Next one for the order book: a small tracked rescue robot with an arm. We make these to order for single customers, mostly university rescue teams and fire-service training labs. Plan on 2 a year, each a little different, and repaired by the customer between runs with hand tools. The operator drives it by wireless, out of sight, over pallets, rubble and stairs in a dry, dusty indoor course, and uses it to find a person and carry small objects. They need to see ahead, see what the hand is doing, spot body heat and get a distance scan of the room.

It has to pass narrow gaps and travel in a small crate, so with the arm up keep its floor space within 320 x 270 mm, and aim for 4.5 kg. It must climb an ordinary stair, 170 mm up and 290 mm deep per step, be able to lift its belly 150 mm clear of the floor, and do 0.25 m/s on the flat. When it comes down nose first on a step's edge, expect 140 N upward on the nose. The arm should carry 100 g at 280 mm from its shoulder, take objects up to 40 mm wide and squeeze them with 15 N.

Our customers all charge 11.1 V packs. Work to an average of 80 W and 0.4 hours a run, with the pack changed between runs. There must be a stop button on the body that cuts the power to every drive but leaves the cameras and the wireless link alive, so that we can still see what went wrong.

# The design

**What the stair and the lift ask for**

The stair's edges lie √(170² + 290²) = 336 mm apart on a 30 degree slope. A plain pair of tracks that fills the 320 mm length has only about 216 mm between its wheel axes once the round ends are taken off. It never spans two edges, and it can't raise its belly at all. Flippers at the front only would reach the next edge but lift one end. So I put a tracked flipper on each corner, folded upright for narrow places.

The main wheels are 156 apart and each flipper is 158.5 from pivot to idler. Laid flat, the outer axes are 2 × (78 + 158.5) = 473 apart, or 1.4 stair pitches. The robot spans two edges for part of the way and rocks over one in between. Straight down, the flippers hold the belly about 165 off the floor.

Across the width I have a tub 72 wide, a 48 wide main track on each side and flippers 22 thick outside them. With the side panels and gaps between them, that makes 240.

**Two drives on one axis**

A flipper must turn about its wheel's axis, or its belt couldn't be driven from the same wheel. So the wheel sits on a hollow shaft and the flipper's shaft runs through it.

The hardest moment for a flipper is rising from flat with its lugs skidding. At 4.5 kg, shared evenly, each carries 11 N. With friction at 0.8 the worst torque is 11 × 0.1585 × √(1 + 0.8²) = 2.2 N m. The stronger of the two bus servos that share this small case gives 1.45 rated, so direct drive would overload it. Through 17 and 31 teeth, at 95%, it gives 2.5 rated and 5.0 peak. The ratio can't go much higher: 190 degrees of flipper are already 346 of the servo, and its encoder knows its place at power-up only within one turn.

The brass pinion runs on a steel pin in the bearing block, so the servo carries torque but little tooth load. The 7075 flipper shaft ends in 6.9 mm squares. At 5.0 N m a plain square sees 5,020 / (0.208 × 6.9³) = 74 MPa, and the outer one, tapped M4, about 80.

A printed plate 3 thick on that square would be pressed at roughly 100 MPa at its corners, twice what PETG bears. An aluminium lever therefore takes the torque out to two screws 53 mm along the flipper, where it is 94 N between them.

The wheel's own axis is taken, so the gearmotors lie beside it, inside the track loop, and drive through 29 and 43 teeth. Each wheel gets 0.95 × 0.45 × 43/29 = 0.63 N m, or 15 N at the band's 41.7 mm radius. Four give 61 N, and the stair needs 5.1 × 9.81 × sin 30° = 25 N at the mass I now estimate. At 66 rpm and 262 mm a turn the robot does 0.29 m/s.

The bearings are chosen for their bores; a quarter of the weight is nothing to them. The side panel is too soft to hold an outward pull in a skid turn, so the flipper's gear runs against a greased face on the bearing block, 0.3 away.

**Tracks, sliding and grit**

Both kinds of track are toothed rings of 95 Shore A polyurethane, routed from slab. At this volume a mould makes no sense, and one endless ring has no joint to tear. The main track is three plies bonded face to face, since a 3 mm cutter reaches 16 deep.

One common shaft turns both tracks, so both must travel 262 a turn or they would fight each other. The lower run slides on PTFE-faced tape, which is a wear part. An eccentric idler axle tightens the flipper belts. A printed case closes the final drives with narrow gaps, which keeps out most grit but isn't a seal.

**An arm its own servos can hold**

Stretched out, the arm reaches 78 + 90 + 63 + 90 = 321 from the shoulder. The 100 g load alone asks 0.1 × 9.81 × 0.32 = 0.31 N m there. With the links and hand I estimate 1.0, plus 0.1 to start moving. The ordinary bus servo is rated 0.91, so the shoulder gets the stronger one in the same case, at 1.45. The elbow sees about 0.7 and the wrist pitch about 0.3, so ordinary servos do. Yaw sees about half the shoulder's load when the robot stands on the stair's slope. A bearing in an aluminium plate carries the arm's weight and tilt, so the yaw servo only turns it.

The hand has two parallel jaws on opposed racks with a pinion between them, so they close on the centre line. Squeezing with 15 N a jaw takes 2 × 15 × 11 mm = 0.33 N m before friction, and perhaps 0.6 with it. The servo is rated 0.35 and peaks at 1.0. The controller therefore reads its current, closes firmly and then backs off to hold.

**Making two a year**

Housings, links and wheels are printed in PETG, which lets a customer's change go straight into the next build. Printing decides the shapes: flat faces for the bed, links built so that layers run along them, and bearing seats bored afterwards. Jaws, nose and lidar seat are PLA. Plates that hold motors or the yaw bearing are laser-cut aluminium. Shafts are turned, and the gears that carry high tooth loads are hobbed metal.

Servos, gearmotors, bearings, computer, lidar, cameras, heat sensor, regulators and pack are bought.

**Power, leads and the stop**

The pack sits low in the middle behind a flush belly hatch. One board over it carries the fuses, track motor drivers and two transistors that feed the tracks, flippers, arm and hand. The stop button opens those two. Computer, cameras and wireless hang on a separate fused line and stay on. No lead runs into a flipper. The arm's leads run outside the links under ties, with loops at the joints, so most can be replaced without opening the arm.

**Order of assembly and repair**

Flipper servos with their gears drop into the tub in two cradles. Then come bearing blocks, motor pods, wheels, tracks and side panels, and the flippers from outside. The board goes in from above and the pack from below. Deck, arm and cover follow. A belt is changed under the flipper's outer plate. With one set screw loosened through the end wall, a whole flipper slides off; for the front pair the nose has to come off first. The cover comes off with two screws.

**Against the brief**

- Floor space: met, 287 x 240 with flippers and arm up, counting the camera lead's loop at the nose.
- Mass: missed. I estimate 5.1 kg, to be weighed. The flippers then need 2.5 N m, right at their rating and half their peak. That suits a short rise. If two diagonal flippers carry everything, they need 5.1, just over their peak, and may not rise. For that, their plugs must bear more than the 2.5 A that now limits these servos. I see no cheap way to take out 0.6 kg, since it would mean thinner prints and tracks throughout, so a question to you: may it weigh 5.1?
- Stair, pallets and rubble: to be tested. On the stair the pull is ample, 61 N against 25 before track drag, but the rocking between edges needs a driver who shifts the arm and flippers.
- Belly lift: the height is there, 165; rising to it at 5.1 kg is to be tested.
- Speed: 0.29 m/s at the motors' nominal speed. Track drag may cost about an eighth of that before it falls below 0.25, so it is to be tested.
- Nose, 140 N: to be tested. The blow presses the nose's foot onto two lugs of the tub rather than pulling its screws.
- 100 g at 280 mm: met by the estimate above, at about 310 between the finger caps with the arm level.
- 40 mm objects: met, 45 between the rubber caps.
- 15 N squeeze: within the servo's peak, but only for a moment; to be tested.
- 0.4 h at 80 W: that takes 32 Wh of the pack's 11.1 V × 4 Ah = 44, so capacity and voltage are met. The average draw is to be tested.
- Pack change: met, four screws.
- Stop: provided for by the separate supplies; the board's circuit is to be tested. The fan and the lidar's head keep turning.
- Views: cameras in the nose, over the cover and on a stalk behind the hand, a heat sensor and a lidar are all there. What they see is to be tested.
- Volume: met, nothing needs a mould.
- Repair with hand tools: met for pack, belts and flippers. For main tracks, motors and servos it isn't shown; changing them between runs has to be tried and timed.
- Dust and wireless range: to be tested.

Two hazards stay open. There is no slip clutch in the flippers, so a drop onto level ones back-drives the servos and can harm their gears. The load of such a drop has to be worked out before release, and a clutch added if the gears can't take it. There are no brakes either: with the stop pressed, a raised body or arm sinks slowly against gear drag. The body could come down on a hand that reaches for the hatch, with up to 5.1 × 9.81 = 50 N, so a yellow label beside the main switch, lower than the stop button and out of the fingers' sweep while only the elbow turns from the folded pose, says: lay the robot on its side before reaching under it. With the shoulder or wrist moved too, the fingers can still scrape it, so it needs a safer place. Nor does a label hold the body up: the flippers need a lock or a prop for that, which isn't in the model yet.

design.py (build123d, millimetres) builds the pieces and their assembly, and ends with product, the parts list, where each made piece names the folder of its shop programs. Its other words: bodies: what moves as one, the first standing still; joins: how the copies of a body hold; joints: a tree, each at 0 in the pose drawn; flexible: thin and springy; stops: copies that meet at the end of a range; couples: gears, screws, belts and cables; cables: drawn only; order: each copy with the way it comes from, and how far; show: about six seconds of the product at work; yearly: how many are made in a year; spec: the ratings, loads, sizes and flows of such a product; drives: what moves each axis; tools: tool points with their payload. Part 1 of 4:

FILE: design.py
"""Tracked rescue robot: two main tracks, four tracked flippers, a five-axis arm with a parallel gripper."""
import math
from collections import defaultdict

from build123d import *


# ---- Axes. The nose points to -x. Heights count from the plane of the four pivots.
WHEELBASE, FLIPPER_SPAN, FLIPPER_LEAN, IDLER_HEIGHT = 156, 160, 27.5, 47.7
AXLE_X = WHEELBASE / 2
PIVOT_HEIGHT = IDLER_HEIGHT + FLIPPER_SPAN * math.cos(math.radians(FLIPPER_LEAN))
YAW_X, YAW_Z, SHOULDER_RISE = 64, 80, 40
UPPER_ARM, ELBOW_OFFSET, FOREARM, WRIST, ROLL_OFFSET = 72, 31, 90, 63, 6
UPPER_LEAN, FORE_LEAN, STALK_LEAN, CAMERA_LEAN = -35, 9.5, 18, 20

# ---- Holes in printed pieces
M2_CLEAR, M25_CLEAR, M3_CLEAR, M3_COARSE, M3_SINK, INSERT_D, INSERT_L = 2.4, 2.9, 3.4, 3.6, 6.8, 4, 4
PILOT_22, PILOT_29, SLIP, SLIDE, TIGHT, LEAD_IN = 1.7, 2.3, 0.2, 0.3, 0.06, 0.4
M25_HEAD_ROOM = 5.3  # counterbore for ISO 4762 M2.5
SLOT_PLAY = 1  # a locating slot is so much longer than wide
PRESS, PUSH = 0.006, 0.01  # interference of a bearing's fixed ring on a metal seat, and play under the ring that slides

# ---- Stations along a pivot axis, from the middle plane outward
TUB_Y, WALL = 36, 3
BLOCK_IN, BLOCK_OUT = 30.5, 39
WHEEL_IN, TRACK_IN, TRACK_W, WHEEL_OUT, GEAR_OUT, FLANGE_T = 39.5, 42, 48, 83, 92.5, 2
HEX_IN, HEX_OUT, HEX_BAND, RELIEF_D, PANEL_BEARING = 43, 85.5, 9.5, 17, 89
PANEL_IN, PANEL_OUT, FLIPPER_IN, FLIPPER_OUT, PLATE_T, BELT_W = 93.5, 97, 98, 120, 3, 15
CORE_IN, CORE_OUT, FLIPPER_MID = FLIPPER_IN + PLATE_T, FLIPPER_OUT - PLATE_T, (FLIPPER_IN + FLIPPER_OUT) / 2
TUBE_IN, FLATS_IN, TUBE_OUT, LEVER_IN, LEVER_T = 29.5, 103.6, 111, 112, 3
HUB_IN, SET_SCREW_Y, TEETH_IN, TEETH_OUT, PINION_OUT = 9, 13, 21.5, 28, 28.4
SHAFT_IN, SQUARE_OUT, SHAFT_OUT = 7.5, TUBE_IN + 0.3, LEVER_IN + LEVER_T - 0.2
PIN_IN, PIN_OUT, THRUST_FACE = 22, 38, TEETH_OUT + SLIDE
MOTOR_FACE, PINION_IN, PINION_W, POD_GRIP, POD_BASE, RAIL_IN = 80.5, 83.5, 6.5, 6, 39, 48.5

# ---- Ball bearings: bore, outside, width, inner ring's outside
B6804, B6704, B6700 = (20, 32, 7, 23.8), (20, 27, 4, 22.4), (10, 15, 4, 12)

# ---- Tracks and wheels
BAND, TOOTH_FLANK, GROOVE_PLAY = 3, 15, 0.5
TRACK_PLIES, TRACK_FILLET = 3, 1.6  # a 3 mm router bit cuts slab to 16 thick
ECCENTRIC = 1.5  # of the idler's axle; drawn at its shortest, it takes up 6 of belt


def track_sizes(span, teeth, grooves, lug, **more):
    """A track as fitted: one pitch along the middle of its band, on the straights and on the wheels."""
    pitch = 2 * span / (teeth - grooves)
    middle = grooves * pitch / (2 * math.pi)
    return dict(span=span, teeth=teeth, grooves=grooves, inner=middle - BAND / 2, outer=middle + BAND / 2, top=middle + BAND / 2 + lug, **more)


MAIN = track_sizes(WHEELBASE, teeth=46, grooves=21, lug=8.5, lugs=21, tip=2.8, depth=3, neck=5, crown=10.5, phase=1, stretch=0.004)
BELT = track_sizes(FLIPPER_SPAN - ECCENTRIC, teeth=42, grooves=19, lug=7, lugs=21, tip=2.7, depth=5.5, neck=5.5, crown=9, phase=3.75, stretch=0.01)
TAPE_L, TAPE_W, TAPE_T, RAIL_GAP = 98, 15, 0.25, 0.4
MAIN_RAIL, CORE_RAIL = (size["inner"] - size["depth"] - RAIL_GAP - TAPE_T for size in (MAIN, BELT))
WHEEL_D = 2 * MAIN["inner"]
GEAR_SEAT_D, RIM_RELIEF = 59, 0.6
CASE_GAP, CASE_WALL, CASE_LID, PEG_D = 0.75, 1.5, 1, 6  # gear case
PLATE_R, PANEL_R, SCREW_SPREAD, BOSS_D, BOSS_H = 39, 29, 18, 11, 2
HEX_AF, FLATS_AF, TUBE_BORE, SQUARE, COLLAR_D, WAIST_D, HUB_D = 22, 18, 13.5, 7, 11.6, 9.6, 18
NECK_D, SHAFT_SQUARE, PINION_BORE, HORN_SCREW_HOLE = HEX_AF - 0.2, SQUARE - 0.1, 8, 3.2
SHAFT_SEAT, TUBE_SEAT, TUBE_RECESS = B6700[0] - PUSH, B6804[0] - PUSH, B6700[1] - PRESS
SPOT_D, SPOT_SINK, SPOT_DEPTH, SQUARE_MOUTH = 2, 4.4, 0.7, 10.4  # the set screw's seat in the flipper shaft, and the lead-in of the gear's square
PIN_BORE, PIN_PLAY, PIN_ROOT, PIN_HOLLOW, PIN_BOSS = 7, 0.06, 12, 4.5, 18
SHAFT_PROFILE = [(SHAFT_SEAT - 4, SHAFT_IN), (SHAFT_SEAT, SHAFT_IN + 2), (SHAFT_SEAT, TUBE_IN + 5), (WAIST_D, TUBE_IN + 6), (WAIST_D, TUBE_OUT - 6),
                 (SHAFT_SEAT, TUBE_OUT - 5), (SHAFT_SEAT, TUBE_OUT), (COLLAR_D, TUBE_OUT), (COLLAR_D, SHAFT_OUT)]  # diameter and station
IDLER_W, AXLE_L, AXLE_COLLAR, AXLE_AF, AXLE_BORE = 12, 13, 1.2, 6, 3.2
AXLE_SHOULDER = AXLE_COLLAR / 2 + B6700[2]
LEVER_R, LEVER_EYE_R, LEVER_WINDOW, END_TAP, END_DRILL = 11, 5.5, (37, 24), 8.5, 11.5

# ---- Gears
MODULE, WHEEL_TEETH, MOTOR_TEETH, PIVOT_TEETH, SERVO_TEETH, BACKLASH = 1.5, 43, 29, 31, 17, 0.1
MOTOR_REACH, MOTOR_DROP = MODULE * (WHEEL_TEETH + MOTOR_TEETH) / 2, 2.5
MOTOR_ANGLE = -math.degrees(math.asin(MOTOR_DROP / MOTOR_REACH))
MOTOR_X = AXLE_X - MOTOR_REACH * math.cos(math.radians(MOTOR_ANGLE))
SERVO_REACH, SERVO_RISE = MODULE * (PIVOT_TEETH + SERVO_TEETH) / 2, 23
SERVO_ANGLE = math.degrees(math.asin(SERVO_RISE / SERVO_REACH))
PIVOT_WINDOWS, MOTOR_WINDOWS = (14.2, 8, 8), (11.5, 6, 10)  # radius, count and diameter of the lightening holes
GRIP_MODULE, GRIP_TEETH, SYNC_TEETH, GRIP_FACE, JAW_TRAVEL = 1, 22, 17, 3, 22.5
GRIP_R, SYNC_R, RACK_PITCH = GRIP_MODULE * GRIP_TEETH / 2, GRIP_MODULE * SYNC_TEETH / 2, math.pi * GRIP_MODULE

# ---- Bought units
BUS_HEAD, BUS_TAIL, BUS_W, BUS_H, BUS_HORN, BUS_HOLE_X, BUS_HOLE_Y = 10.1, 35.1, 24.7, 32, 19, 29, 10.25  # STS3215 and STS3250 bus servos
BUS_SOCKET_X, BUS_SOCKET_Y, BUS_SOCKET = 14, 5.4, (4, 10, 5)  # two Molex 5264 sockets, sunk in the idler disc's side
HORN_D, HORN_PCD = 20, 14  # the horns are under 3 thick, so their M3 screws take about 2.5 of thread
STD_HEAD, STD_TAIL, STD_W, STD_BASE, STD_TAB, STD_TAB_T, STD_TOP = 10, 30.5, 20, -44.5, -18, 2.5, -7.5  # standard servo
STD_HOLES, STD_LEAD, STD_GROMMET = (-13.75, 34.25), STD_BASE + 4, 4.4
HORN_PILOT, HORN_RECESS = HORN_D + 0.05, 0.8  # in a pivot pinion's back
MOTOR_D, MOTOR_L, MOTOR_HOLES, MOTOR_SHAFT, MOTOR_FLAT = 25, 64, 17, 4, 1.5  # 25 mm gearmotor
MOTOR_BORE, MOTOR_BORE_FLAT = MOTOR_SHAFT + 0.05, MOTOR_FLAT + 0.025  # play for retaining compound
BATTERY, PLUG_AT, PLUG_L, PLUG_T, PLUG_H, PLUG_PITCH, PLUG_CUP = (76, 28, 55), (-4, -24, -30.9), 24, 8.2, 15.6, 7.2, 4.3  # XT60I pair
LIDAR_W, LIDAR_HOLES = 38.6, 28.2  # LD06; its two holes are taken as tapped M2.5
REGULATOR, REGULATOR_Y = 25.4, 17

# ---- Body
TUB_R, RIM_Z, DECK_Z = 42, 38, 41
HATCH_X, HATCH_Y, HATCH_T, PAD, PAD_LAND = 43, 31, 3, (70, 20, 3), 0.3
LEAD_WAY = 5.2  # for the battery's leads, unbroken from the well to the plug's pocket
TUB_X = AXLE_X + TUB_R
BLOCK_D, CHEEK_OUT, EAR_FROM, EAR_OUT = 38, 19.5, 25.8, {-1: 29.2, 1: 29.7}  # the lower ears pass the wheel shafts and the upper pads
TRAY_Z, BOARD_Z, BOARD_L, BOARD_W, PCB_T = 18.5, 23.5, 70, 52, 1.6
BOARD_HOLE_D, BOARD_HOLES = 3.2, [(x, y) for x in (-31, 31) for y in (-22, 22)]
SOCKETS = {"battery": (0, -21), "arm": (0, 5.9), "switches": (23.9, 3.1), "computer": (-28.9, 14.7), "roll": (-5.6, 14.7), "grip": (5.6, 14.7),
           "thermistor": (8.7, -21), "left regulator": (29.8, -14.7), "right regulator": (0, 21.8),
           "front left motor": (-18.5, -22), "rear left motor": (18.5, -22), "front right motor": (-18.5, 22), "rear right motor": (18.5, 22),
           "front left servo": (-31, 5.6), "front right servo": (-31, -5.6), "rear left servo": (31, 5.6), "rear right servo": (31, -5.6)}
WINDOW_FRONT, WINDOW_REAR, CURB, GATE_Y, GATE_TOP = -12, 9.7, 2, 15, 51  # the deck's opening and the cover's way for the arm's leads
COVER_FRONT, COVER_REAR, COVER_TOP, COVER_SEAM, COVER_WALL, COVER_ROUND = -103, 14, 72, 65, 2.4, 30
SEAT_STEP, SEAT_TOP, LIDAR_X, FAN_X, FAN, FAN_T, FAN_HOLES = 76, 79, -88, -40, 40, 10, 32
COMPUTER_X, COMPUTER_Z, USB_X, USB_Y, USB_Z = -55.5, 47, -106, -17, 57
HOOK_X, HOOK_Y = -98, 29
NOSE_WALL = 2.5
NOSE_FRONT, NOSE_FOOT, NOSE_STEP, NOSE_ROOF, NOSE_TOP, WINDOW_DEPTH, LENS_Z = -145, -24, 11, 44, 64, 14, -3
HOLDER_FRONT, HOLDER_REAR, PEDESTAL_FRONT, PEDESTAL_REAR, PEDESTAL_Y = 49, 58, 66, 100.6, 20
YAW_DROP, YAW_PLATE_D, YAW_PLATE_T, YAW_LIP, PEDESTAL_RIM = 2, 33, 4, 0.5, 1.4  # the horn's face lies YAW_DROP under the turret
YAW_SEAT, YAW_LIP_BORE, M2_HEAD_ROOM = B6704[1] - 2 * PRESS, B6704[1] - 2, 4.2
YAW_PLATE_Z = YAW_Z - YAW_DROP - BUS_HORN + BUS_H / 2
STOP_Z, SWITCH_Z = 27.5, 9
LABEL, LABEL_Y, LABEL_Z = (20, 12, 0.2), 25, 6.5  # beside the main switch, below the set screws' key holes and the fingers' sweep when only the elbow turns from the folded pose

# ---- Arm
LINK_R, BLOCK_Z, FORK_IN, HORN_SEAT, CASE_SEAT, BLOCK_GAP = 12, 20, BUS_HORN + 0.1, 21.5, 17.8, 15
FORK_OUT, LINK_NECK, UPPER_END, FORE_BLOCK, LINK_EDGE = 24, 18.5, 89, 48, 0.8
FORK_STOP, POCKET_LEAD_IN = 1.2, 0.6
FORK_TIE, NECK_TIE, WRIST_TIE, STALK_TIE, TIE_ROOM = 18.5, 50, 14.3, 24, 5
WRIST_BACK, WRIST_TOP, WRIST_FOOT, WRIST_FAR, ROLL_LEAD = 18, 19, -11, -39, (22, -2)
STALK_ROOT, STALK_L, STALK_W, STALK_T, STALK_RIB, STALK_LENS, STALK_SENSOR = 39, 92, 28, 3.5, 7.5, 49, 79
STALK_SEAT = 5.3

# ---- Hand: x counts from the roll horn's face, z from the roll axis
GRIP_AT = (15.5, -10, 26.5)
GUIDE_BACK, GUIDE_FLOOR, RACK_FRONT, GUIDE_FRONT, LID_T, FINGERTIP = 27, 29.3, 34.3, 38.5, 3.5, 89
GUIDE_Y, GUIDE_FOOT, GUIDE_TOP, SLIDER_Z, RISER_W = 32, -27, 33, 14, 17
FINGER_T, FINGER_H, HEEL_X, HEEL_Z, CAP_T, CAP_L = 6, 10, 44, 9, 1, 7
RACK_FIRST, RACK_TEETH, RACK_LINE, RACK_BACK, STUB_D = GRIP_AT[1] - 1.5 * RACK_PITCH, 11, GRIP_AT[0] + GRIP_R, GUIDE_FLOOR + 1.5, PINION_BORE - SLIDE
SYNC_FACE = RACK_FRONT - GUIDE_FLOOR - SLIDE
LEDGE_Z, SLOT_WALL, SLOT_MOUTH = SYNC_R - 1.2, RACK_BACK + SLIDE, -JAW_TRAVEL - 0.5  # under the jaws' teeth, and behind the grip rack
RAMP_SLOPE, LEDGE_RAMP, SLOT_RAMP = math.tan(math.radians(15)), 10.5, 5
LID_RIB_Y, LID_RIB_TOP, LID_RIB_H = 18, 30, 3.5
FINGER_IN = JAW_TRAVEL + CAP_T
FINGER_OUT = FINGER_IN + FINGER_T

UP, DOWN, FRONT, REAR = (0, 0, 1), (0, 0, -1), (-1, 0, 0), (1, 0, 0)
BOTH = (-1, 1)


def seat(x, y, z, way=UP):
    """A place whose z axis points the given way: where a screw's head bears."""
    return Plane((x, y, z), z_dir=way).location


# ---- Frames within pieces. In a side's frame z points outward and y up; in a corner's, x points to the robot's middle.
CENTRE = [Location()]
SIDES = {"left": Plane.XZ.location, "right": Rot(0, 0, 180) * Plane.XZ.location}
CORNERS = {-1: Pos(-AXLE_X, 0, 0), 1: Pos(AXLE_X, 0, 0) * Rot(0, 0, 180)}
PIVOT_SERVO = Pos(SERVO_REACH * math.cos(math.radians(SERVO_ANGLE)), SERVO_RISE, 0) * Rot(0, 0, 180)
MOTOR_AXIS = Pos(AXLE_X - MOTOR_X, -MOTOR_DROP, 0)
MOTOR_AXES = [corner * MOTOR_AXIS for corner in CORNERS.values()]
YAW_PLATE = Pos(YAW_X, 0, YAW_PLATE_Z)
YAW_SERVO = YAW_PLATE * Pos(0, 0, -BUS_H / 2)
SHOULDER_SERVO = Rot(0, 0, 180)
ELBOW_SERVO = Pos(UPPER_ARM, -ELBOW_OFFSET, 0) * Rot(0, 0, 90) * Rot(180, 0, 0)
PITCH_SERVO = Pos(FOREARM, 0, 0) * Rot(0, 0, 180)
ROLL_SERVO = Plane((WRIST, ROLL_OFFSET, 0), x_dir=DOWN, z_dir=REAR).location
GRIP_SERVO = Pos(*GRIP_AT) * Rot(0, 0, 90)
STALK_FACE = Pos(STALK_ROOT, WRIST_TOP, 0) * Rot(0, 0, -STALK_LEAN) * Plane((0, 0, 0), x_dir=DOWN, z_dir=REAR).location
STALK_CAMERA = STALK_FACE * Pos(0, STALK_LENS, -STALK_SEAT)
HEAT_SENSOR = STALK_FACE * Pos(0, STALK_SENSOR, -STALK_SEAT)
NOSE_CAMERA = Plane((-TUB_X - 1, 0, LENS_Z), x_dir=(0, -1, 0), z_dir=FRONT).location
TOP_CAMERA = Pos(-115, 0, 89) * Rot(0, CAMERA_LEAN, 0) * Plane((0, 0, 0), x_dir=(0, -1, 0), z_dir=FRONT).location
STOP_BUTTON = Plane((TUB_X, 0, STOP_Z), x_dir=(0, 1, 0), z_dir=REAR).location
WARNING_LABEL = Plane((TUB_X, LABEL_Y, LABEL_Z), x_dir=(0, 1, 0), z_dir=REAR).location
ADAPTER = Plane((HOLDER_FRONT + 2.5, 0, 63), x_dir=(0, -1, 0), z_dir=FRONT).location

# ---- Screw seats, each in the frame of the piece that it holds
HORN_HOLES = [Rot(0, 0, 45 + 90 * k) * Pos(HORN_PCD / 2, 0, 0) for k in range(4)]
FORK_SCREWS = [Rot(turn, 0, 0) * h * Pos(0, 0, HORN_SEAT) for turn in (0, 180) for h in HORN_HOLES]
CASE_SCREWS = [seat(BUS_HOLE_X, y * BUS_HOLE_Y, z * CASE_SEAT, (0, 0, z)) for z in BOTH for y in BOTH]
TAB_SCREWS = [seat(x, y, STD_TAB + STD_TAB_T) for y in (5, -5) for x in STD_HOLES]
TURRET_SCREWS = [seat(3.5 - SHOULDER_RISE - YAW_DROP, 0, 0, REAR) * h for h in HORN_HOLES]
HAND_SCREWS = [seat(3.4, 0, 0, REAR) * h for h in HORN_HOLES]
BLOCK_SCREWS = [seat(8 * x, 30 * y, BLOCK_OUT) for x in BOTH for y in BOTH]
CRADLE_INSERTS = [seat(s.position.X, s.position.Y, z * EAR_OUT[1 if s.position.Y > 0 else -1], (0, 0, z)) for z in BOTH for s in BLOCK_SCREWS]
CASE_PEGS = [Pos(0, 22 * y, 0) for y in BOTH]
POD_SCREWS = [seat(x, y, TUB_Y + POD_GRIP) for x, y in ((21, 24), (-21, -24), (0, -22))]
PLATE_SCREWS = [seat(0, 8 * y, WHEEL_OUT) for y in BOTH]
MOTOR_SCREWS = [seat(0, y * MOTOR_HOLES / 2, WHEEL_OUT) for y in BOTH]
PANEL_SCREWS = [seat(-24 * s, 24.5 * s, PANEL_OUT - 2) for s in BOTH]
PANEL_GRIP = PANEL_SCREWS[0].position.Z - MOTOR_FACE
MOTOR_PLATE_SINKS = PLATE_SCREWS + [axis * s for axis in MOTOR_AXES for s in MOTOR_SCREWS]
GEAR_SCREWS = [Rot(0, 0, 120 * k) * seat(25, 0, WHEEL_OUT + 4) for k in range(3)]
CORE_HOLES = [Pos(FLIPPER_SPAN * k / 3, y * SCREW_SPREAD, 0) for k in (1, 2) for y in BOTH]
IDLER_AXIS = [Pos(FLIPPER_SPAN, 0, 0)]
BOARD_SCREWS = [seat(x, y, BOARD_Z + PCB_T) for x, y in BOARD_HOLES]
HATCH_SCREWS = [seat(33 * x, 25.5 * y, -TUB_R, DOWN) for x in BOTH for y in BOTH]
DECK_SCREWS = [seat(x, y * s, DECK_Z) for x, y in ((-114, 30), (115, 22)) for s in BOTH]
NOSE_SCREWS = [seat(-TUB_X - 6, 5 * y, NOSE_ROOF) for y in BOTH]
CHIN_SCREWS = [seat(-TUB_X - 5.8, 27 * y, NOSE_FOOT, DOWN) for y in BOTH]
COVER_SCREWS = [seat(25, 30.5 * y, DECK_Z + WALL) for y in BOTH]
RIM_INSERTS = [seat(s.position.X, s.position.Y, RIM_Z) for s in DECK_SCREWS + COVER_SCREWS]
YAW_PLATE_TAPS = [Pos(x, 15.6 * y, 0) for x in (6.5, 31) for y in BOTH]
PEDESTAL_SCREWS = [seat(YAW_X + at.position.X, at.position.Y, RIM_Z + 0.8, DOWN) for at in YAW_PLATE_TAPS]
YAW_CASE_SCREWS = [Pos(0, 0, -BUS_H / 2) * s for s in CASE_SCREWS[2:]]
YAW_LEAD = Pos(YAW_X + BUS_SOCKET_X, 0, DECK_Z)
HOLDER_SCREWS = [seat((HOLDER_FRONT + HOLDER_REAR) / 2, 22 * y, RIM_Z, DOWN) for y in BOTH]
COMPUTER_SCREWS = [seat(x, 24.5 * y, PCB_T) for x in (-19, 39) for y in BOTH]  # 58 x 49
LIDAR_SCREWS = [seat(LIDAR_X + LIDAR_HOLES / 2 * s, LIDAR_HOLES / 2 * s, COVER_TOP - COVER_WALL, DOWN) for s in BOTH]
FAN_SCREWS = [seat(FAN_X - FAN_HOLES / 2, -FAN_HOLES / 2, COVER_TOP + FAN_T), seat(FAN_X + FAN_HOLES / 2, FAN_HOLES / 2, COVER_TOP + FAN_T - 4)]
CAMERA_SCREWS = [seat(10 * s, 10 * s, -PCB_T, DOWN) for s in BOTH]
SENSOR_SCREWS = [seat(9 * s, 0, -PCB_T, DOWN) for s in BOTH]
TOP_CAMERA_SCREWS = [seat(13 * s, -2, PCB_T) for s in BOTH]
ADAPTER_SCREWS = [seat(21 * s, 6, PCB_T) for s in BOTH]
STALK_SCREWS = [seat(23, 7, FORK_OUT + 3), seat(28, WRIST_TOP + 3, 18.5, (0, 1, 0))]
GUIDE_SCREWS = [seat(GUIDE_FLOOR, y * s, z, REAR) for y, z in ((24, 4.5), (12, -21.5)) for s in BOTH]
LID_SCREWS = [seat(GUIDE_FRONT + LID_T - 1.9, 27 * y, 21 * z, REAR) for y in BOTH for z in BOTH]


# ---------------------------------------------------------------- features that many pieces share
CUT = Mode.SUBTRACT


def block(x0, x1, y0, y1, z0, z1, mode=Mode.ADD, at=CENTRE):
    with Locations(*[a * Pos((x0 + x1) / 2, (y0 + y1) / 2, (z0 + z1) / 2) for a in at]):
        Box(abs(x1 - x0), abs(y1 - y0), abs(z1 - z0), mode=mode)


def boss(at, d, z0, z1, mode=Mode.ADD):
    """A cylinder from z0 to z1 on the axis of each place."""
    with Locations(*[a * Pos(0, 0, (z0 + z1) / 2) for a in at]):
        Cylinder(d / 2, abs(z1 - z0), mode=mode)


def hole(at, d, z0, z1):
    boss(at, d, z0, z1, CUT)


def slot_section(d):
    return stadium((-SLOT_PLAY / 2, 0), (SLOT_PLAY / 2, 0), d)


def slot(at, d, z0, z1):
    """A locating hole drawn out along the x axis of each place."""
    for a in at:
        pad(a * slot_section(d), z0, z1, CUT)


def lead_in(at, d, z, way, size=LEAD_IN):
    """A 45 degree chamfer on the mouth of a bore that opens toward +z (way 1) or -z (way -1)."""
    with Locations(*[a * seat(0, 0, z - way * size / 2, (0, 0, way)) for a in at]):
        Cone(d / 2, d / 2 + size, size, mode=CUT)


def countersunk(at, depth):
    """Clearance hole and countersink for ISO 10642 M3."""
    hole(at, M3_CLEAR, -depth, 0)
    lead_in(at, M3_CLEAR, 0, 1, (M3_SINK - M3_CLEAR) / 2)


def countersunk_slot(at, depth):
    """The same, drawn out along the x axis of each place."""
    slot(at, M3_CLEAR, -depth, 0)
    for a in at:
        extrude(a * slot_section(M3_SINK), amount=(M3_CLEAR - M3_SINK) / 2, taper=45, mode=CUT)


def insert_hole(at, grip, d=INSERT_D):
    """The hole for a heat-set insert whose face lies grip under the screw's seat."""
    hole(at, d, -grip - INSERT_L - 2, -grip)


def pad(sketch, z0, z1, mode=Mode.ADD, plane=Plane.XY):
    """Extrudes a sketch between two heights above a plane."""
    extrude(plane.offset(z0) * sketch, amount=z1 - z0, dir=plane.z_dir, mode=mode)


def pad_pair(sketch, y0, y1):
    """A side view, extruded between two distances to the left and to the right of the middle plane."""
    pad(sketch, y0, y1, plane=Plane.XZ)
    pad(sketch, -y1, -y0, plane=Plane.XZ)


def outline(*corners, radius=0):
    with BuildSketch() as s:
        Polygon(*corners, align=None)
        if radius:
            fillet(s.vertices(), radius)
    return s.sketch


def rounded(x0, x1, y0, y1, radius):
    return outline((x0, y0), (x1, y0), (x1, y1), (x0, y1), radius=radius)


def stadium(a, b, width):
    with BuildSketch() as s:
        SlotCenterPoint(((a[0] + b[0]) / 2, (a[1] + b[1]) / 2), b, width)
    return s.sketch


def hexagon(flats):
    with BuildSketch() as s:
        RegularPolygon(flats / 2, 6, major_radius=False)
    return s.sketch


def flatted(d, y0, y1):
    """A circle cut off below y0 and above y1."""
    with BuildSketch() as s:
        Circle(d / 2)
        with Locations((0, (y0 + y1) / 2)):
            Rectangle(2 * d, y1 - y0, mode=Mode.INTERSECT)
    return s.sketch


def turned(*profile, mode=Mode.ADD):
    """Revolves a profile of (diameter, z) corners about z."""
    revolve(Plane.XZ * outline(*[(d / 2, z) for d, z in profile]), Axis.Z, mode=mode)


def polar(r, degrees):
    return r * math.cos(math.radians(degrees)), r * math.sin(math.radians(degrees))


def tip_diameter(module, teeth):
    return module * (teeth + 2)


def gear(module, teeth, backlash=BACKLASH):
    """Involute spur gear, 20 degrees, a tooth on +x."""
    pitch, alpha = module * teeth / 2, math.radians(20)
    base, tip, root = pitch * math.cos(alpha), tip_diameter(module, teeth) / 2, pitch - 1.25 * module
    thick = module * math.pi / 2 - backlash

    def half(r):
        a = math.acos(min(base / r, 1))
        return math.degrees(thick / 2 / pitch + math.tan(alpha) - alpha - math.tan(a) + a)

    start = max(base, root)
    flank = (start, (start + tip) / 2, tip)
    with BuildSketch(mode=Mode.PRIVATE) as tooth:
        with BuildLine():
            ThreePointArc(*[polar(r, -half(r)) for r in flank])
            ThreePointArc(polar(tip, -half(tip)), (tip, 0), polar(tip, half(tip)))
            ThreePointArc(*[polar(r, half(r)) for r in flank[::-1]])
            Polyline(*[polar(r, side * half(start)) for r, side in ((start, 1), (root - 0.5, 1), (root - 0.5, -1), (start, -1))])
        make_face()
    with BuildSketch() as s:
        Circle(root)
        with Locations(*around(0, teeth)):
            add(tooth.sketch)
    return s.sketch


def rack(first, count, pitch_line, way, back):
    """A rack along x whose teeth point toward +y (way 1) or -y; first: the middle of the first tooth."""
    slope, thick = math.tan(math.radians(20)), RACK_PITCH / 4 - BACKLASH / 2
    tooth = [(-thick - 1.25 * slope, -1.25), (-thick + slope, 1), (thick - slope, 1), (thick + 1.25 * slope, -1.25)]
    corners = [(first + k * RACK_PITCH + x, pitch_line + way * y) for k in range(count) for x, y in tooth]
    return outline(*[(corners[0][0], back), *corners, (corners[-1][0], back)][::-way])


def track_station(t, span, teeth, grooves, **_):
    """The place of tooth t of a track: its x axis points outward, from the line between the two wheels."""
    straight, t = (teeth - grooves) / 2, t % teeth
    far, t = t >= teeth / 2, t % (teeth / 2)
    run = max(t - grooves / 2, 0) / straight * span
    return Location((run if far else span - run, 0, 0), 180 * far - 90 + min(t, grooves / 2) * 360 / grooves)


def track_tooth(size, more=0):
    """A tooth with straight flanks and a round tip, which points to -x from the band's inner face."""
    r, centre = size["tip"] + more, size["tip"] - size["depth"]
    x, y = polar(r, 90 + TOOTH_FLANK)
    root = y + (1 - centre - x) * math.tan(math.radians(TOOTH_FLANK))
    with BuildSketch(mode=Mode.PRIVATE) as s:
        with BuildLine():
            ThreePointArc((centre + x, y), (centre - r, 0), (centre + x, -y))
            Polyline((centre + x, -y), (1, -root), (1, root), (centre + x, y))
        make_face()
    return s.sketch


def track_section(size):
    """An endless band with teeth inside and dovetail lugs outside, at its free length: smaller by its stretch than on the wheels."""
    tooth, free = track_tooth(size), 1 / (1 + size["stretch"])

    def stations(count):
        return [Pos(-size["span"] / 2, 0) * track_station(size["phase"] + k * size["teeth"] / count, **size) for k in range(count)]

    with BuildSketch() as s:
        SlotCenterToCenter(size["span"], 2 * size["outer"])
        SlotCenterToCenter(size["span"], 2 * size["inner"], mode=CUT)
        with Locations(*[a * Pos(size["inner"], 0) for a in stations(size["teeth"])]):
            add(tooth)
        with Locations(*stations(size["lugs"])):
            foot, top, neck, crown = size["outer"] - 0.5, size["top"], size["neck"] / 2, size["crown"] / 2
            Polygon((foot, -neck), (top, -crown), (top, crown), (foot, neck), align=None)
        scale(by=free, about=(0, 0, 0))
        for way in (1, -1):  # rounds every inside corner
            offset(s.sketch, way * TRACK_FILLET)
    return s.sketch


def sprocket_section(size):
    groove = track_tooth(size, GROOVE_PLAY)
    with BuildSketch() as s:
        Circle(size["inner"])
        with PolarLocations(size["inner"], size["grooves"]):
            add(groove, mode=CUT)
        fillet(s.vertices().filter_by(lambda v: math.hypot(v.X, v.Y) > size["inner"] - 0.01), 1)
    return s.sketch


def between_wheels(less=0):
    """What lies behind a side panel, clear of both wheels."""
    with BuildSketch() as s:
        Rectangle(WHEELBASE - 2 * PANEL_R - 4, 2 * (PANEL_R - less))
        with Locations(*[(x * AXLE_X, 0) for x in BOTH]):
            Circle(WHEEL_D / 2 + CASE_GAP + less, mode=CUT)
    return s.sketch


def rail_keys(more=0):
    """The two dovetails by which a slide rail hangs under its pod."""
    with BuildSketch() as s:
        with Locations(*[(10.5 * x, -PANEL_R) for x in BOTH]):
            Polygon((-1.5 - more, -1), (1.5 + more, -1), (3.5 + more, 3.5 + more), (-3.5 - more, 3.5 + more), align=None)
    return s.sketch


def yaw_plate_section(more=0):
    half, tail = PEDESTAL_Y - PEDESTAL_RIM + more, PEDESTAL_REAR - YAW_X - PEDESTAL_RIM + more
    with BuildSketch() as s:
        Polygon((PEDESTAL_FRONT - YAW_X - 1, -half), (tail, -half), (tail, half), (PEDESTAL_FRONT - YAW_X - 1, half), align=None)
        fillet(s.vertices(), 1)
        Circle(YAW_PLATE_D / 2 + more)
    return s.sketch


def lever_section(more=0):
    """A triangle with round corners, from the pivot to the first pair of core screws."""
    x, y, r = CORE_HOLES[1].position.X, SCREW_SPREAD, LEVER_EYE_R + more
    lean = math.degrees(math.atan2(y, x) + math.acos((LEVER_R - LEVER_EYE_R) / math.hypot(x, y)))
    a, b = Vector(polar(LEVER_R + more, lean)), Vector(x, y) + Vector(polar(r, lean))
    with BuildSketch() as s:
        with BuildLine():
            ThreePointArc(a, (-LEVER_R - more, 0), (a.X, -a.Y))
            Line((a.X, -a.Y), (b.X, -b.Y))
            ThreePointArc((b.X, -b.Y), (x, -y - r), (x + r, -y))
            Line((x + r, -y), (x + r, y))
            ThreePointArc((x + r, y), (x, y + r), b)
            Line(b, a)
        make_face()
    return s.sketch


def spoke_windows(hub, rim, count, spoke, keep=()):
    """The openings between a wheel's spokes. keep: places of screw bosses."""
    with BuildSketch() as s:
        Circle(rim)
        Circle(hub, mode=CUT)
        with PolarLocations(rim / 2 + 1, count):
            Rectangle(rim, spoke, mode=CUT)
        fillet(s.vertices(), 2)
        for at in keep:
            with Locations((at.position.X, at.position.Y)):
                Circle(3.8, mode=CUT)
    return s.sketch


def rack_key(more=0):
    """The dovetail by which the grip rack sits in its jaw."""
    y, x = RISER_W / 2, RACK_BACK + 5.5 + more
    return outline((RACK_BACK - 1, y - 3 - more), (x, y - 5 - more), (x, y + 5 + more), (RACK_BACK - 1, y + 3 + more))


def bus_servo_pocket(at, mouth):
    """Room for the tail of an STS3215 case, with its four sunk screws, a lead-in at x = mouth, and a notch over its sockets."""
    y, z = BUS_W / 2 + SLIP, BUS_H / 2 + 0.1
    block(-BUS_HEAD - 2, BUS_TAIL + 0.1, -y, y, -z, z, CUT, [at])
    flare = z + POCKET_LEAD_IN
    pad(outline((mouth, -flare), (mouth + 1.5, -z), (mouth + 1.5, z), (mouth, flare)), -y, y, CUT, Plane(at * Plane.XZ.location))
    block(0, BUS_SOCKET_X + BUS_SOCKET[0] / 2 + SLIDE, -y, y, -BLOCK_Z - 1, 0, CUT, [at])
    hole([at * s for s in CASE_SCREWS], M2_CLEAR, -2, 0)
    hole([at * s for s in CASE_SCREWS], M2_HEAD_ROOM, 0, 20)


def fork_seat():
    """A fork's tips lead in over the two horns, and a curved ledge on each cheek stops and centres them under the screw holes."""
    for z in BOTH:
        tip = outline((-LINK_R, z * FORK_IN), (1.5 - LINK_R, z * FORK_IN), (-LINK_R, z * (FORK_IN + 0.8)))
        pad(tip, -LINK_R, LINK_R, CUT, Plane.XZ)
        with BuildSketch(mode=Mode.PRIVATE) as ledge:
            Circle(LINK_R)
            Circle((HORN_D + SLIP) / 2, mode=CUT)
            split(bisect_by=Plane.YZ.offset(2))
        pad(ledge.sketch, *sorted((z * (FORK_IN - FORK_STOP), z * FORK_IN)))
    hole(FORK_SCREWS, M3_CLEAR, -3, 0)
    hole(FORK_SCREWS, 5.9, 0, 6)


def around(radius, count, start=0):
    return [Rot(0, 0, start + 360 * k / count) * Pos(radius, 0, 0) for k in range(count)]


# ---------------------------------------------------------------- body
def tub_section(radius, top):
    with BuildSketch() as s:
        SlotCenterToCenter(WHEELBASE, 2 * radius)
        split(bisect_by=Plane.XZ, keep=Keep.TOP)
        Rectangle(WHEELBASE + 2 * radius, top, align=(Align.CENTER, Align.MIN))
    return s.sketch


def hatch_section(more=0):
    return rounded(-HATCH_X - more, HATCH_X + more, -HATCH_Y - more, HATCH_Y + more, 5 + more)


def pin_arm(width):
    """From a pivot's axis to its pinion's."""
    return stadium((0, 0), polar(SERVO_REACH, SERVO_ANGLE), width)


def make_tub():
    inside, floor = TUB_Y - WALL, WALL - TUB_R
    well_x, well_y = BATTERY[0] / 2 + 0.5, BATTERY[1] / 2 + 0.5
    sides = list(SIDES.values())
    corners = [s * c for s in sides for c in CORNERS.values()]
    motors, plug = [c * MOTOR_AXIS for c in corners], [Pos(*PLUG_AT)]
    with BuildPart() as p:
        pad(tub_section(TUB_R, RIM_Z), -TUB_Y, TUB_Y, plane=Plane.XZ)
        # Ramps at 45 degrees under the round ends, which would droop
        (x, z), heel = polar(TUB_R - 0.1, -45), AXLE_X + TUB_R * math.tan(math.pi / 8)
        pad(outline((-heel, -TUB_R), (heel, -TUB_R), (AXLE_X + x, z), (-AXLE_X - x, z)), -TUB_Y, TUB_Y, plane=Plane.XZ)
        pad(tub_section(TUB_R - WALL, RIM_Z), -inside, inside, CUT, Plane.XZ)
        # Battery well over the hatch's rebate; its sides rise between the pack and the motors' spinning encoder discs
        block(-HATCH_X - 2, HATCH_X + 2, -inside, inside, floor, floor + 1.8)
        block(-well_x - 1.4, well_x + 1.4, -well_y - 2, well_y + 2, floor, -14)
        block(-well_x, well_x, -well_y - 2, well_y + 2, floor, 12)
        block(-well_x, well_x, -well_y, well_y, -TUB_R, RIM_Z, CUT)
        hole(motors, 16, well_y + 1.2, inside)
        # Pocket for the battery's plug, and ways for its leads, open to the hatch
        x, y, z = PLUG_L / 2 + SLIDE, PLUG_T / 2 + SLIDE, PLUG_H / 2 + SLIDE
        block(-x - 2, x + 2, -inside - PLUG_AT[1], y + 2, -z, z + 2, at=plug)
        block(-x, x, -y, y, -z, z, CUT, plug)
        block(-x - 10, x + 10, -LEAD_WAY / 2, LEAD_WAY / 2, -z, z, CUT, plug)
        block(-29, -x - 4, -LEAD_WAY / 2, -PLUG_AT[1], -z, z, CUT, plug)
        boss(HATCH_SCREWS, 8.5, -HATCH_T - 6, -HATCH_T)
        pad(hatch_section(SLIDE), -TUB_R, HATCH_T - TUB_R, CUT)
        insert_hole(HATCH_SCREWS, HATCH_T)
        # Brackets for the board, bosses for deck and pods, shelf and lugs for the nose
        for x, y in BOARD_HOLES:
            block(x - 4, x + 4, math.copysign(17.5, y), math.copysign(inside, y), TRAY_Z - 6, TRAY_Z)
        insert_hole(BOARD_SCREWS, BOARD_Z + PCB_T - TRAY_Z)
        block(-4, 4, -4, 4, -13, 0, at=RIM_INSERTS)
        boss([s * a for s in sides for a in POD_SCREWS], 9, -POD_GRIP - 7.5, -POD_GRIP)
        insert_hole(RIM_INSERTS, 0)
        insert_hole([s * a for s in sides for a in POD_SCREWS], POD_GRIP)
        block(-TUB_X - 10, -TUB_X, -9, 9, RIM_Z - 8, RIM_Z)
        insert_hole(NOSE_SCREWS, NOSE_ROOF - RIM_Z)
        for y in BOTH:
            block(-TUB_X - 10, -TUB_X + 7, 22.5 * y, 31.5 * y, NOSE_FOOT + NOSE_WALL, NOSE_FOOT + 10)
        insert_hole(CHIN_SCREWS, NOSE_WALL)
        # Side walls: pads for the cradles, bearing blocks, motors, the regulators' leads
        for y, edge in ((-1, floor - 0.5), (1, 34.5)):
            block(-12.5, 12.5, y * EAR_FROM, edge, EAR_OUT[y] + 0.1, inside, at=[s * Pos(x * AXLE_X, 0, 0) for s in sides for x in BOTH])
        hole(corners, BLOCK_D + SLIDE, inside, TUB_Y)
        for corner in corners:
            pad(pin_arm(PIN_BOSS + SLIDE), inside, TUB_Y, CUT, Plane(corner))
        hole([c * a for c in corners for a in BLOCK_SCREWS], M3_CLEAR, -10, 0)
        hole(motors, MOTOR_D + 1, MOTOR_FACE - 57.5, TUB_Y)
        block(-8, 8, REGULATOR_Y + 2, REGULATOR_Y + 9, inside, TUB_Y, CUT, sides)
        # End walls: key holes for the set screws, room for the nose camera, the rocker switch's 19 x 13 cut-out, the stop button's M12
        for end in BOTH:
            along, rise = polar(1, FLIPPER_LEAN)
            hole([seat(end * AXLE_X, y * SET_SCREW_Y, 0, (end * along, 0, rise)) for y in BOTH], 7, 35, 52)
        block(-TUB_X, -TUB_X + 7, -14, 14, LENS_Z - 14, LENS_Z + 14, CUT)
        block(TUB_X - WALL, TUB_X, -9.6, 9.6, SWITCH_Z - 6.45, SWITCH_Z + 6.45, CUT)
        hole([STOP_BUTTON], 12.3, -WALL, 0)
    return p.part


def make_hatch():
    """A solid skid plate, flush with the belly; a foam pad keeps the pack off it"""
    with BuildPart() as p:
        pad(hatch_section(), -TUB_R, HATCH_T - TUB_R)
        chamfer(p.edges().group_by(Axis.Z)[0], 0.5)
        block(-PAD[0] / 2, PAD[0] / 2, -PAD[1] / 2, PAD[1] / 2, HATCH_T - TUB_R, HATCH_T + PAD_LAND - TUB_R)
        countersunk(HATCH_SCREWS, HATCH_T)
    return p.part


def make_tray():
    """Holds the battery down and keeps the board's leads off it"""
    with BuildPart() as p:
        pad(rounded(-BOARD_L / 2, BOARD_L / 2, -BOARD_W / 2, BOARD_W / 2, 3), TRAY_Z, TRAY_Z + 1.6)
        boss(BOARD_SCREWS, 7, TRAY_Z - BOARD_Z - PCB_T, -PCB_T)
        hole(BOARD_SCREWS, M3_CLEAR, -8, 0)
        pad(Pos(*SOCKETS["battery"]) * rounded(-11, 11, -10, 3.5, 2), TRAY_Z, BOARD_Z, CUT)
    return p.part


def make_control_board():
    """Fuses, stop transistors with their latch, microcontroller, inertial sensor and four motor drivers"""
    with BuildPart() as p:
        with BuildSketch():
            Rectangle(BOARD_L, BOARD_W)
            with Locations(*BOARD_HOLES):
                Circle(BOARD_HOLE_D / 2, mode=CUT)
            with Locations(SOCKETS["battery"]), GridLocations(PLUG_PITCH, 0, 2, 1):
                Circle(1.4, mode=CUT)  # for the battery leads
        extrude(amount=PCB_T)
    return p.part


def make_deck():
    posts = [Pos(COMPUTER_X, 0, COMPUTER_Z) * s for s in COMPUTER_SCREWS]
    with BuildPart() as p:
        pad(rounded(-TUB_X, TUB_X, -TUB_Y, TUB_Y, 2), RIM_Z, DECK_Z)
        # Ribs beside the arm, and the wedge hooks that hold the cover's front
        pad_pair(outline((31, DECK_Z), (112, DECK_Z), (100, DECK_Z + 5), (36, DECK_Z + 5)), TUB_Y - WALL, TUB_Y)
        pad_pair(Pos(HOOK_X, DECK_Z) * outline((-5, 0), (0, 0), (3, 3), (3, 4.5), (-5, 4.5)), HOOK_Y, TUB_Y - COVER_WALL - SLIDE)
        boss(posts, 7, DECK_Z - COMPUTER_Z - PCB_T, -PCB_T)
        insert_hole(posts, PCB_T, 3.5)
        # Under the cover: the way to the fuses and the arm's sockets, with a curb against drips, and the way for the nose camera's lead
        pad(rounded(WINDOW_FRONT, WINDOW_REAR, -25, 25, 4), RIM_Z, DECK_Z, CUT)
        block(WINDOW_REAR, COVER_REAR - COVER_WALL - SLIDE, -25, 25, DECK_Z, DECK_Z + CURB)
        pad(rounded(-115, -99, -23, 0, 4), RIM_Z, DECK_Z, CUT)
        # Curb that locates the pedestal, and room for the yaw servo's idler disc and lead
        block(84, PEDESTAL_REAR + 3, -PEDESTAL_Y - 3, PEDESTAL_Y + 3, DECK_Z, DECK_Z + CURB)
        block(84, PEDESTAL_REAR + SLIP, -PEDESTAL_Y - SLIP, PEDESTAL_Y + SLIP, DECK_Z, DECK_Z + CURB, CUT)
        hole([Pos(YAW_X, 0, DECK_Z)], HORN_D + 1.5, -1.4, 0)
        block(-2.5, 2.5, 2, PEDESTAL_Y, -1.8, 0, CUT, [YAW_LEAD])
        # The rear screws locate the deck; the front ones lie in slots
        countersunk_slot(DECK_SCREWS[:2], WALL)
        countersunk(DECK_SCREWS[2:] + PEDESTAL_SCREWS + HOLDER_SCREWS, WALL)
        hole(PEDESTAL_SCREWS, M3_SINK, 0, WALL)
        hole(COVER_SCREWS, M3_COARSE, -2 * WALL, 0)
    return p.part


def cover_section(less):
    with BuildSketch() as s:
        Polygon((COVER_FRONT, DECK_Z), (COVER_REAR - less, DECK_Z), (COVER_REAR - less, COVER_TOP - less), (COVER_FRONT, COVER_TOP - less), align=None)
        fillet(s.vertices().group_by(Axis.Y)[-1].sort_by(Axis.X)[-1], COVER_ROUND - less)
    return s.sketch


def make_cover():
    inside = TUB_Y - COVER_WALL
    with BuildPart() as p:
        pad(cover_section(0), -TUB_Y, TUB_Y, plane=Plane.XZ)
        pad(cover_section(COVER_WALL), -inside, inside, CUT, Plane.XZ)
        # Brow over the open front
        with BuildSketch(Plane.XY.offset(COVER_SEAM)) as brow:
            Polygon((COVER_FRONT, -TUB_Y), (COVER_FRONT, TUB_Y), (-118, 24), (-118, -24), align=None)
            fillet(brow.vertices().group_by(Axis.X)[0], 10)
        extrude(amount=COVER_TOP - COVER_SEAM)
        # Port slot, slanted vents and the seam along each side
        block(COVER_FRONT, -85, -TUB_Y, TUB_Y, 54, 59, CUT)
        block(-93, -90, -TUB_Y, TUB_Y, 50, 54, CUT)
        for x, z in ((-81, 55), (-72, 60)):
            pad(stadium((x, z), (x + (z - 46) / 2, 46), 2.8), -TUB_Y, TUB_Y, CUT, Plane.XZ)
        for y in BOTH:
            block(COVER_FRONT, -8, y * (TUB_Y - 0.4), y * TUB_Y, 66.6, 67.2, CUT)
        # Ledges under the deck's hooks, and two feet screwed from above
        pad_pair(Pos(HOOK_X + 0.1, DECK_Z) * outline((0, 0), (10, 0), (10, 3), (3, 3)), HOOK_Y, inside)
        pad_pair(Pos(COVER_REAR - 2, DECK_Z) * outline((0, 0), (18, 0), (18, WALL), (9, WALL), (0, 10)), 25.5, TUB_Y)
        countersunk(COVER_SCREWS, WALL)
        # Gate for the arm's leads
        pad(rounded(-GATE_Y, GATE_Y, RIM_Z - 4, GATE_TOP, 4), WINDOW_REAR - 2, COVER_REAR, CUT, Plane.YZ)
        # Under the fan and the lidar
        fan_holes = [Pos(s.position.X, s.position.Y, COVER_TOP) for s in FAN_SCREWS]
        boss(fan_holes, 8, -6, 0)
        insert_hole(fan_holes, 0)
        hole([Pos(FAN_X, 0, 0)], 36, COVER_SEAM, COVER_TOP)
        hole(LIDAR_SCREWS, M25_CLEAR, -COVER_WALL, 0)
        hole(LIDAR_SCREWS, 5.2, 0, 6)
        sensor_lead_slots()
    return p.part


def sensor_lead_slots():
    pad(rounded(-84, -74, -25, -20, 2), COVER_SEAM, SEAT_TOP, CUT)
    pad(rounded(-84, -74, 20, 25, 2), COVER_SEAM, SEAT_TOP, CUT)


def make_lidar_seat():
    with BuildPart() as p:
        pad(rounded(-TUB_X, -66, -27.5, 27.5, 6), COVER_TOP, SEAT_STEP)
        pad(rounded(-TUB_X, -68.5, -27, 27, 6), SEAT_STEP, SEAT_TOP)
        # Leaning frame for the top camera
        block(-19, 19, -13.5, 12, -3.5, 0, at=[TOP_CAMERA])
        block(-19, 19, 9.6, 12, 0, 3, at=[TOP_CAMERA])
        for x in BOTH:
            block(x * 16.3, x * 19, -4, 12, 0, 3, at=[TOP_CAMERA])
        boss([TOP_CAMERA * s for s in TOP_CAMERA_SCREWS], 5.5, -8, -PCB_T)
        hole([TOP_CAMERA * s for s in TOP_CAMERA_SCREWS], PILOT_22, -8, 0)
        hole(LIDAR_SCREWS, M25_CLEAR, -10, 0)
        sensor_lead_slots()
    return p.part


def nose_section(front, half, less=0):
    """The nose seen from above: a flat face, cheeks at 45 degrees with blends, open toward the tub."""
    cheek = min(10, -TUB_X - front - 3)
    with BuildSketch() as s:
        x, y = front + less, half - less
        Polygon((-TUB_X + 2, -y), (-TUB_X + 2, y), (x + cheek, y), (x, y - cheek), (x, cheek - y), (x + cheek, -y), align=None)
        fillet(s.vertices().filter_by(lambda v: v.X < -TUB_X), cheek * 0.8)
    return s.sketch

def make_nose():
    rows = [(NOSE_STEP, -143, 35), (28, -145, 35), (NOSE_ROOF, -141, 34.5), (55, -135, 34), (NOSE_TOP, -127, 33.5)]  # z, front, half width
    back = NOSE_FRONT + WINDOW_DEPTH
    with BuildPart() as p:
        pad(nose_section(NOSE_FRONT, 37), NOSE_FOOT, NOSE_STEP)
        fillet(p.edges().group_by(Axis.Z)[0].filter_by(lambda e: e.center().X < -TUB_X), 3)
        for part in (rows[:2], rows[1:]):  # a crease between the face and the brow
            loft([Plane.XY.offset(z) * nose_section(front, half) for z, front, half in part])
        block(-TUB_X, -TUB_X + 3, -40, 40, NOSE_FOOT, NOSE_TOP, CUT)
        # Notch between the two ears
        pad(outline((-19, NOSE_ROOF), (19, NOSE_ROOF), (34, NOSE_TOP + 6), (-34, NOSE_TOP + 6), radius=2), -150, -TUB_X, CUT, Plane.YZ)
        # Hollow behind the face
        pad(nose_section(-141, 34.5, NOSE_WALL), NOSE_STEP + NOSE_WALL, RIM_Z, CUT)
        block(back + NOSE_WALL, -TUB_X, -32, 32, NOSE_FOOT + NOSE_WALL, NOSE_STEP + NOSE_WALL, CUT)
        for y in BOTH:
            block(back, -TUB_X, 22 * y, 32 * y, NOSE_FOOT + NOSE_WALL, NOSE_FOOT + 11, CUT)
        countersunk(CHIN_SCREWS, NOSE_WALL)
        # Camera window
        with BuildSketch(Plane.YZ.offset(back)) as window:
            Polygon((-19.5, -17), (19.5, -17), (19.5, NOSE_STEP - 0.1), (-19.5, NOSE_STEP - 0.1), align=None)
            fillet(window.vertices().group_by(Axis.Y)[0], 11)
        extrude(amount=-WINDOW_DEPTH, mode=CUT)
        block(NOSE_FRONT, rows[0][1], -19.5, 19.5, 0, NOSE_STEP, CUT)
        posts = [NOSE_CAMERA * s for s in CAMERA_SCREWS]
        boss(posts, 5.5, -10, -PCB_T)
        hole(posts, PILOT_22, -8, 0)
        hole([NOSE_CAMERA], 17, 0, 12)
        countersunk(NOSE_SCREWS, NOSE_ROOF - RIM_Z)
        block(-150, -TUB_X, 0, 40, NOSE_TOP - 11, NOSE_TOP, CUT)
    return p.part


# ---------------------------------------------------------------- running gear
def make_servo_cradle():
    """Holds the two flipper servos of one end, and takes the bearing blocks' screws; it lifts out between the wheel shafts"""
    high = RIM_Z - 0.5
    turns = [Location(), Rot(180, 0, 0)]
    with BuildPart() as p:
        block(-12.5, 12.5, -high, high, -CHEEK_OUT, CHEEK_OUT)
        for y in BOTH:
            block(-12.5, 12.5, y * EAR_FROM, y * high, -EAR_OUT[y], EAR_OUT[y])
        boss(CENTRE, 2 * (TUB_R - WALL - SLIDE), -TUB_Y, TUB_Y, Mode.INTERSECT)
        block(-13, 13, -11, 11, -BUS_H / 2 - 0.1, BUS_H / 2 + 0.1, CUT)
        for turn in turns:
            bus_servo_pocket(turn * PIVOT_SERVO, PIVOT_SERVO.position.X - 12.5)
        hole(CENTRE, HUB_D + 0.8, -CHEEK_OUT, CHEEK_OUT)
        insert_hole(CRADLE_INSERTS, 0)
    return p.part


def make_bearing_block():
    """Seats of the inner 6804 bearing and of the pivot pinion's pin, piloted in the tub's wall"""
    with BuildPart() as p:
        pad(outline((-12, -35), (12, -35), (25, 0), (12, 35), (-12, 35), (-25, 0), radius=6), TUB_Y, BLOCK_OUT)
        pad(pin_arm(PIN_BOSS + 5), TUB_Y, BLOCK_OUT)
        pad(pin_arm(PIN_BOSS), BLOCK_IN, TUB_Y)
        chamfer(p.edges().group_by(Axis.Z)[0], 0.6)
        # The pilot ends in a greased thrust face for the pivot gear, which holds wheel and flipper against an outward pull
        boss(CENTRE, BLOCK_D, THRUST_FACE, TUB_Y)
        chamfer(p.edges().group_by(Axis.Z)[0], 1)
        hole(CENTRE, B6804[1] - 3, THRUST_FACE, BLOCK_OUT)
        hole(CENTRE, B6804[1] - TIGHT, BLOCK_OUT - B6804[2], BLOCK_OUT)
        lead_in(CENTRE, B6804[1] - TIGHT, BLOCK_OUT, 1)
        hole([PIVOT_SERVO], PIN_ROOT - TIGHT, BLOCK_IN, PIN_OUT)
        lead_in([PIVOT_SERVO], PIN_ROOT - TIGHT, BLOCK_IN, -1)
        countersunk(BLOCK_SCREWS, WALL)
    return p.part


def make_pinion_pin():
    """The pivot pinion runs on it, so that the tooth force goes into the bearing block and the servo bears only torque"""
    d = PIN_BORE - PIN_PLAY
    with BuildPart() as p:
        turned((PIN_HOLLOW, PIN_IN), (d - 1, PIN_IN), (d, PIN_IN + 0.5), (d, BLOCK_IN), (PIN_ROOT, BLOCK_IN), (PIN_ROOT, PIN_OUT), (PIN_HOLLOW, PIN_OUT))
    return p.part


def make_motor_pod():
    """Stands the motor plate off the tub and holds a regulator; the motors' cans lie in the open air"""
    half = REGULATOR / 2
    with BuildPart() as p:
        pad(rounded(-30, 30, -PANEL_R, PANEL_R, 3), TUB_Y, MOTOR_FACE)
        hole(MOTOR_AXES, MOTOR_D + 0.6, TUB_Y, POD_BASE)
        for at in MOTOR_AXES:
            pad(at * stadium((-10, 0), (0, 0), MOTOR_D + 8), POD_BASE, MOTOR_FACE, CUT)
        # The regulator slides into two grooves
        block(-half - SLIP, half + SLIP, REGULATOR_Y - SLIP, REGULATOR_Y + PCB_T + SLIP, TUB_Y, TUB_Y + REGULATOR + SLIP, CUT)
        block(1 - half, half - 1, REGULATOR_Y - 1, REGULATOR_Y + 9.5, TUB_Y, MOTOR_FACE, CUT)
        pad(rail_keys(SLIP), RAIL_IN - SLIP, MOTOR_FACE, CUT)
        countersunk(POD_SCREWS, POD_GRIP)
        hole(POD_SCREWS, M3_SINK, 0, MOTOR_FACE)
        insert_hole(PLATE_SCREWS, WHEEL_OUT - MOTOR_FACE)
        insert_hole(PANEL_SCREWS, PANEL_GRIP, 3.5)
    return p.part


def peg_sockets(z0, z1):
    """The lower peg locates in a round hole, and the upper one clocks in a slot"""
    hole(CASE_PEGS[:1], PEG_D + SLIP, z0, z1)
    slot([CASE_PEGS[1] * Rot(0, 0, 90)], PEG_D + SLIP, z0, z1)


def make_motor_plate():
    """Carries both gearmotors of a side by their faces, 7 pilot and two M3 17 apart, and spreads their heat"""
    with BuildPart() as p:
        pad(between_wheels(), MOTOR_FACE, WHEEL_OUT)
        hole(MOTOR_AXES, 7.2, MOTOR_FACE, WHEEL_OUT)
        peg_sockets(MOTOR_FACE, WHEEL_OUT)
        hole(PANEL_SCREWS, M25_CLEAR, -PANEL_GRIP, 0)
        countersunk(MOTOR_PLATE_SINKS, WALL)
    return p.part


def make_gear_case():
    """Shuts in both final drives of a side: its hoops lie between each wheel and its flange, with narrow gaps against grit"""
    axles, room = list(CORNERS.values()), tip_diameter(MODULE, WHEEL_TEETH) + 2 * CASE_GAP
    hoop_out = PINION_IN + PINION_W
    with BuildPart() as p:
        pad(between_wheels(), WHEEL_OUT, PANEL_IN)
        block(-AXLE_X, AXLE_X, -PANEL_R, PANEL_R, PINION_IN, hoop_out)
        boss(axles, room + 2 * CASE_WALL, PINION_IN, hoop_out)
        hole(axles, room, WHEEL_OUT, PANEL_IN)
        hole(MOTOR_AXES, tip_diameter(MODULE, MOTOR_TEETH) + 2 * CASE_GAP + SLIDE, WHEEL_OUT, GEAR_OUT - FLANGE_T)
        pad(stadium(*[(at.position.X, at.position.Y) for at in MOTOR_AXES], 22), WHEEL_OUT, PANEL_IN - CASE_LID, CUT)
        boss(CASE_PEGS, PEG_D, MOTOR_FACE + SLIP, WHEEL_OUT)
        chamfer(p.edges().group_by(Axis.Z)[0], 0.5)
        peg_sockets(GEAR_OUT - FLANGE_T + 0.5, PANEL_IN)
        hole(PANEL_SCREWS, M25_CLEAR, -PANEL_GRIP, 0)
    return p.part


def make_slide_rail():
    """Bears the main track's lower run between the wheels; the motor plate keeps it in its dovetails"""
    half = [(TAPE_L / 2, -MAIN_RAIL), (TAPE_L / 2 + 4, 1.5 - MAIN_RAIL), (TAPE_L / 2 + 4, 3 - MAIN_RAIL), (28, -PANEL_R)]
    with BuildPart() as p:
        pad(outline(*half, *[(-x, y) for x, y in half[::-1]]), RAIL_IN, MOTOR_FACE)
        pad(rail_keys(), RAIL_IN, MOTOR_FACE)
    return p.part


def make_side_panel():
    axles = list(CORNERS.values())
    with BuildPart() as p:
        pad(stadium((-AXLE_X, 0), (AXLE_X, 0), 2 * PANEL_R), PANEL_IN, PANEL_OUT)
        # Pegs that enter the gear case, and the seats of the outer 6804 bearings
        boss(CASE_PEGS, PEG_D, PANEL_IN - 2.2, PANEL_IN)
        chamfer(p.edges().group_by(Axis.Z)[0], 0.5)
        boss(axles, BLOCK_D, PANEL_BEARING, PANEL_IN)
        hole(axles, B6804[1] - 3, PANEL_BEARING, PANEL_OUT)
        hole(axles, B6804[1] - TIGHT, PANEL_BEARING, PANEL_BEARING + B6804[2])
        lead_in(axles, B6804[1] - TIGHT, PANEL_BEARING, -1)
        hole(PANEL_SCREWS, M25_CLEAR, -8, 0)
        hole(PANEL_SCREWS, M25_HEAD_ROOM, 0, 8)
        hole([Pos(28 * s, -5 * s, 0) for s in BOTH], 5, PANEL_IN, PANEL_OUT)
    return p.part


def make_wheel():
    with BuildPart() as p:
        pad(sprocket_section(MAIN), WHEEL_IN, WHEEL_OUT - RIM_RELIEF)
        boss(CENTRE, GEAR_SEAT_D, WHEEL_OUT - RIM_RELIEF, WHEEL_OUT)  # the rim stands back from the motor pinion and the gear case
        boss(CENTRE, WHEEL_D, WHEEL_IN, WHEEL_IN + FLANGE_T)
        pad(spoke_windows(14.6, 35, 6, 1.8, GEAR_SCREWS), WHEEL_IN + 0.9, WHEEL_OUT, CUT)  # a web shuts them toward the tub
        hole(CENTRE, HEX_AF + SLIP, WHEEL_IN, HEX_IN)
        pad(hexagon(HEX_AF + SLIDE), HEX_IN - 0.1, WHEEL_OUT, CUT)
        lead_in(CENTRE, HEX_AF + 1, WHEEL_OUT, 1, 1)
        hole(GEAR_SCREWS, PILOT_29, -14.5, 0)
    return p.part


def make_wheel_gear():
    """The wheel's outer flange; its teeth lie behind it"""
    with BuildPart() as p:
        pad(gear(MODULE, WHEEL_TEETH, backlash=SLIDE), WHEEL_OUT, GEAR_OUT - FLANGE_T)
        boss(CENTRE, WHEEL_D, GEAR_OUT - FLANGE_T, GEAR_OUT)
        hole(CENTRE, BLOCK_D + 2, PANEL_BEARING - 1, GEAR_OUT)
        hole(CENTRE, HEX_AF + SLIP, WHEEL_OUT, GEAR_OUT)
        pad(hexagon(HEX_AF + SLIDE), WHEEL_OUT, HEX_OUT, CUT)
        hole(GEAR_SCREWS, M3_CLEAR, -4, 0)
        hole(GEAR_SCREWS, 6.2, 0, 6)
    return p.part


def make_main_track():
    with BuildPart() as p:
        extrude(track_section(MAIN), amount=TRACK_W / TRACK_PLIES, dir=UP)
    return p.part


def make_flipper_track():
    with BuildPart() as p:
        extrude(track_section(BELT), amount=BELT_W, dir=UP)
    return p.part
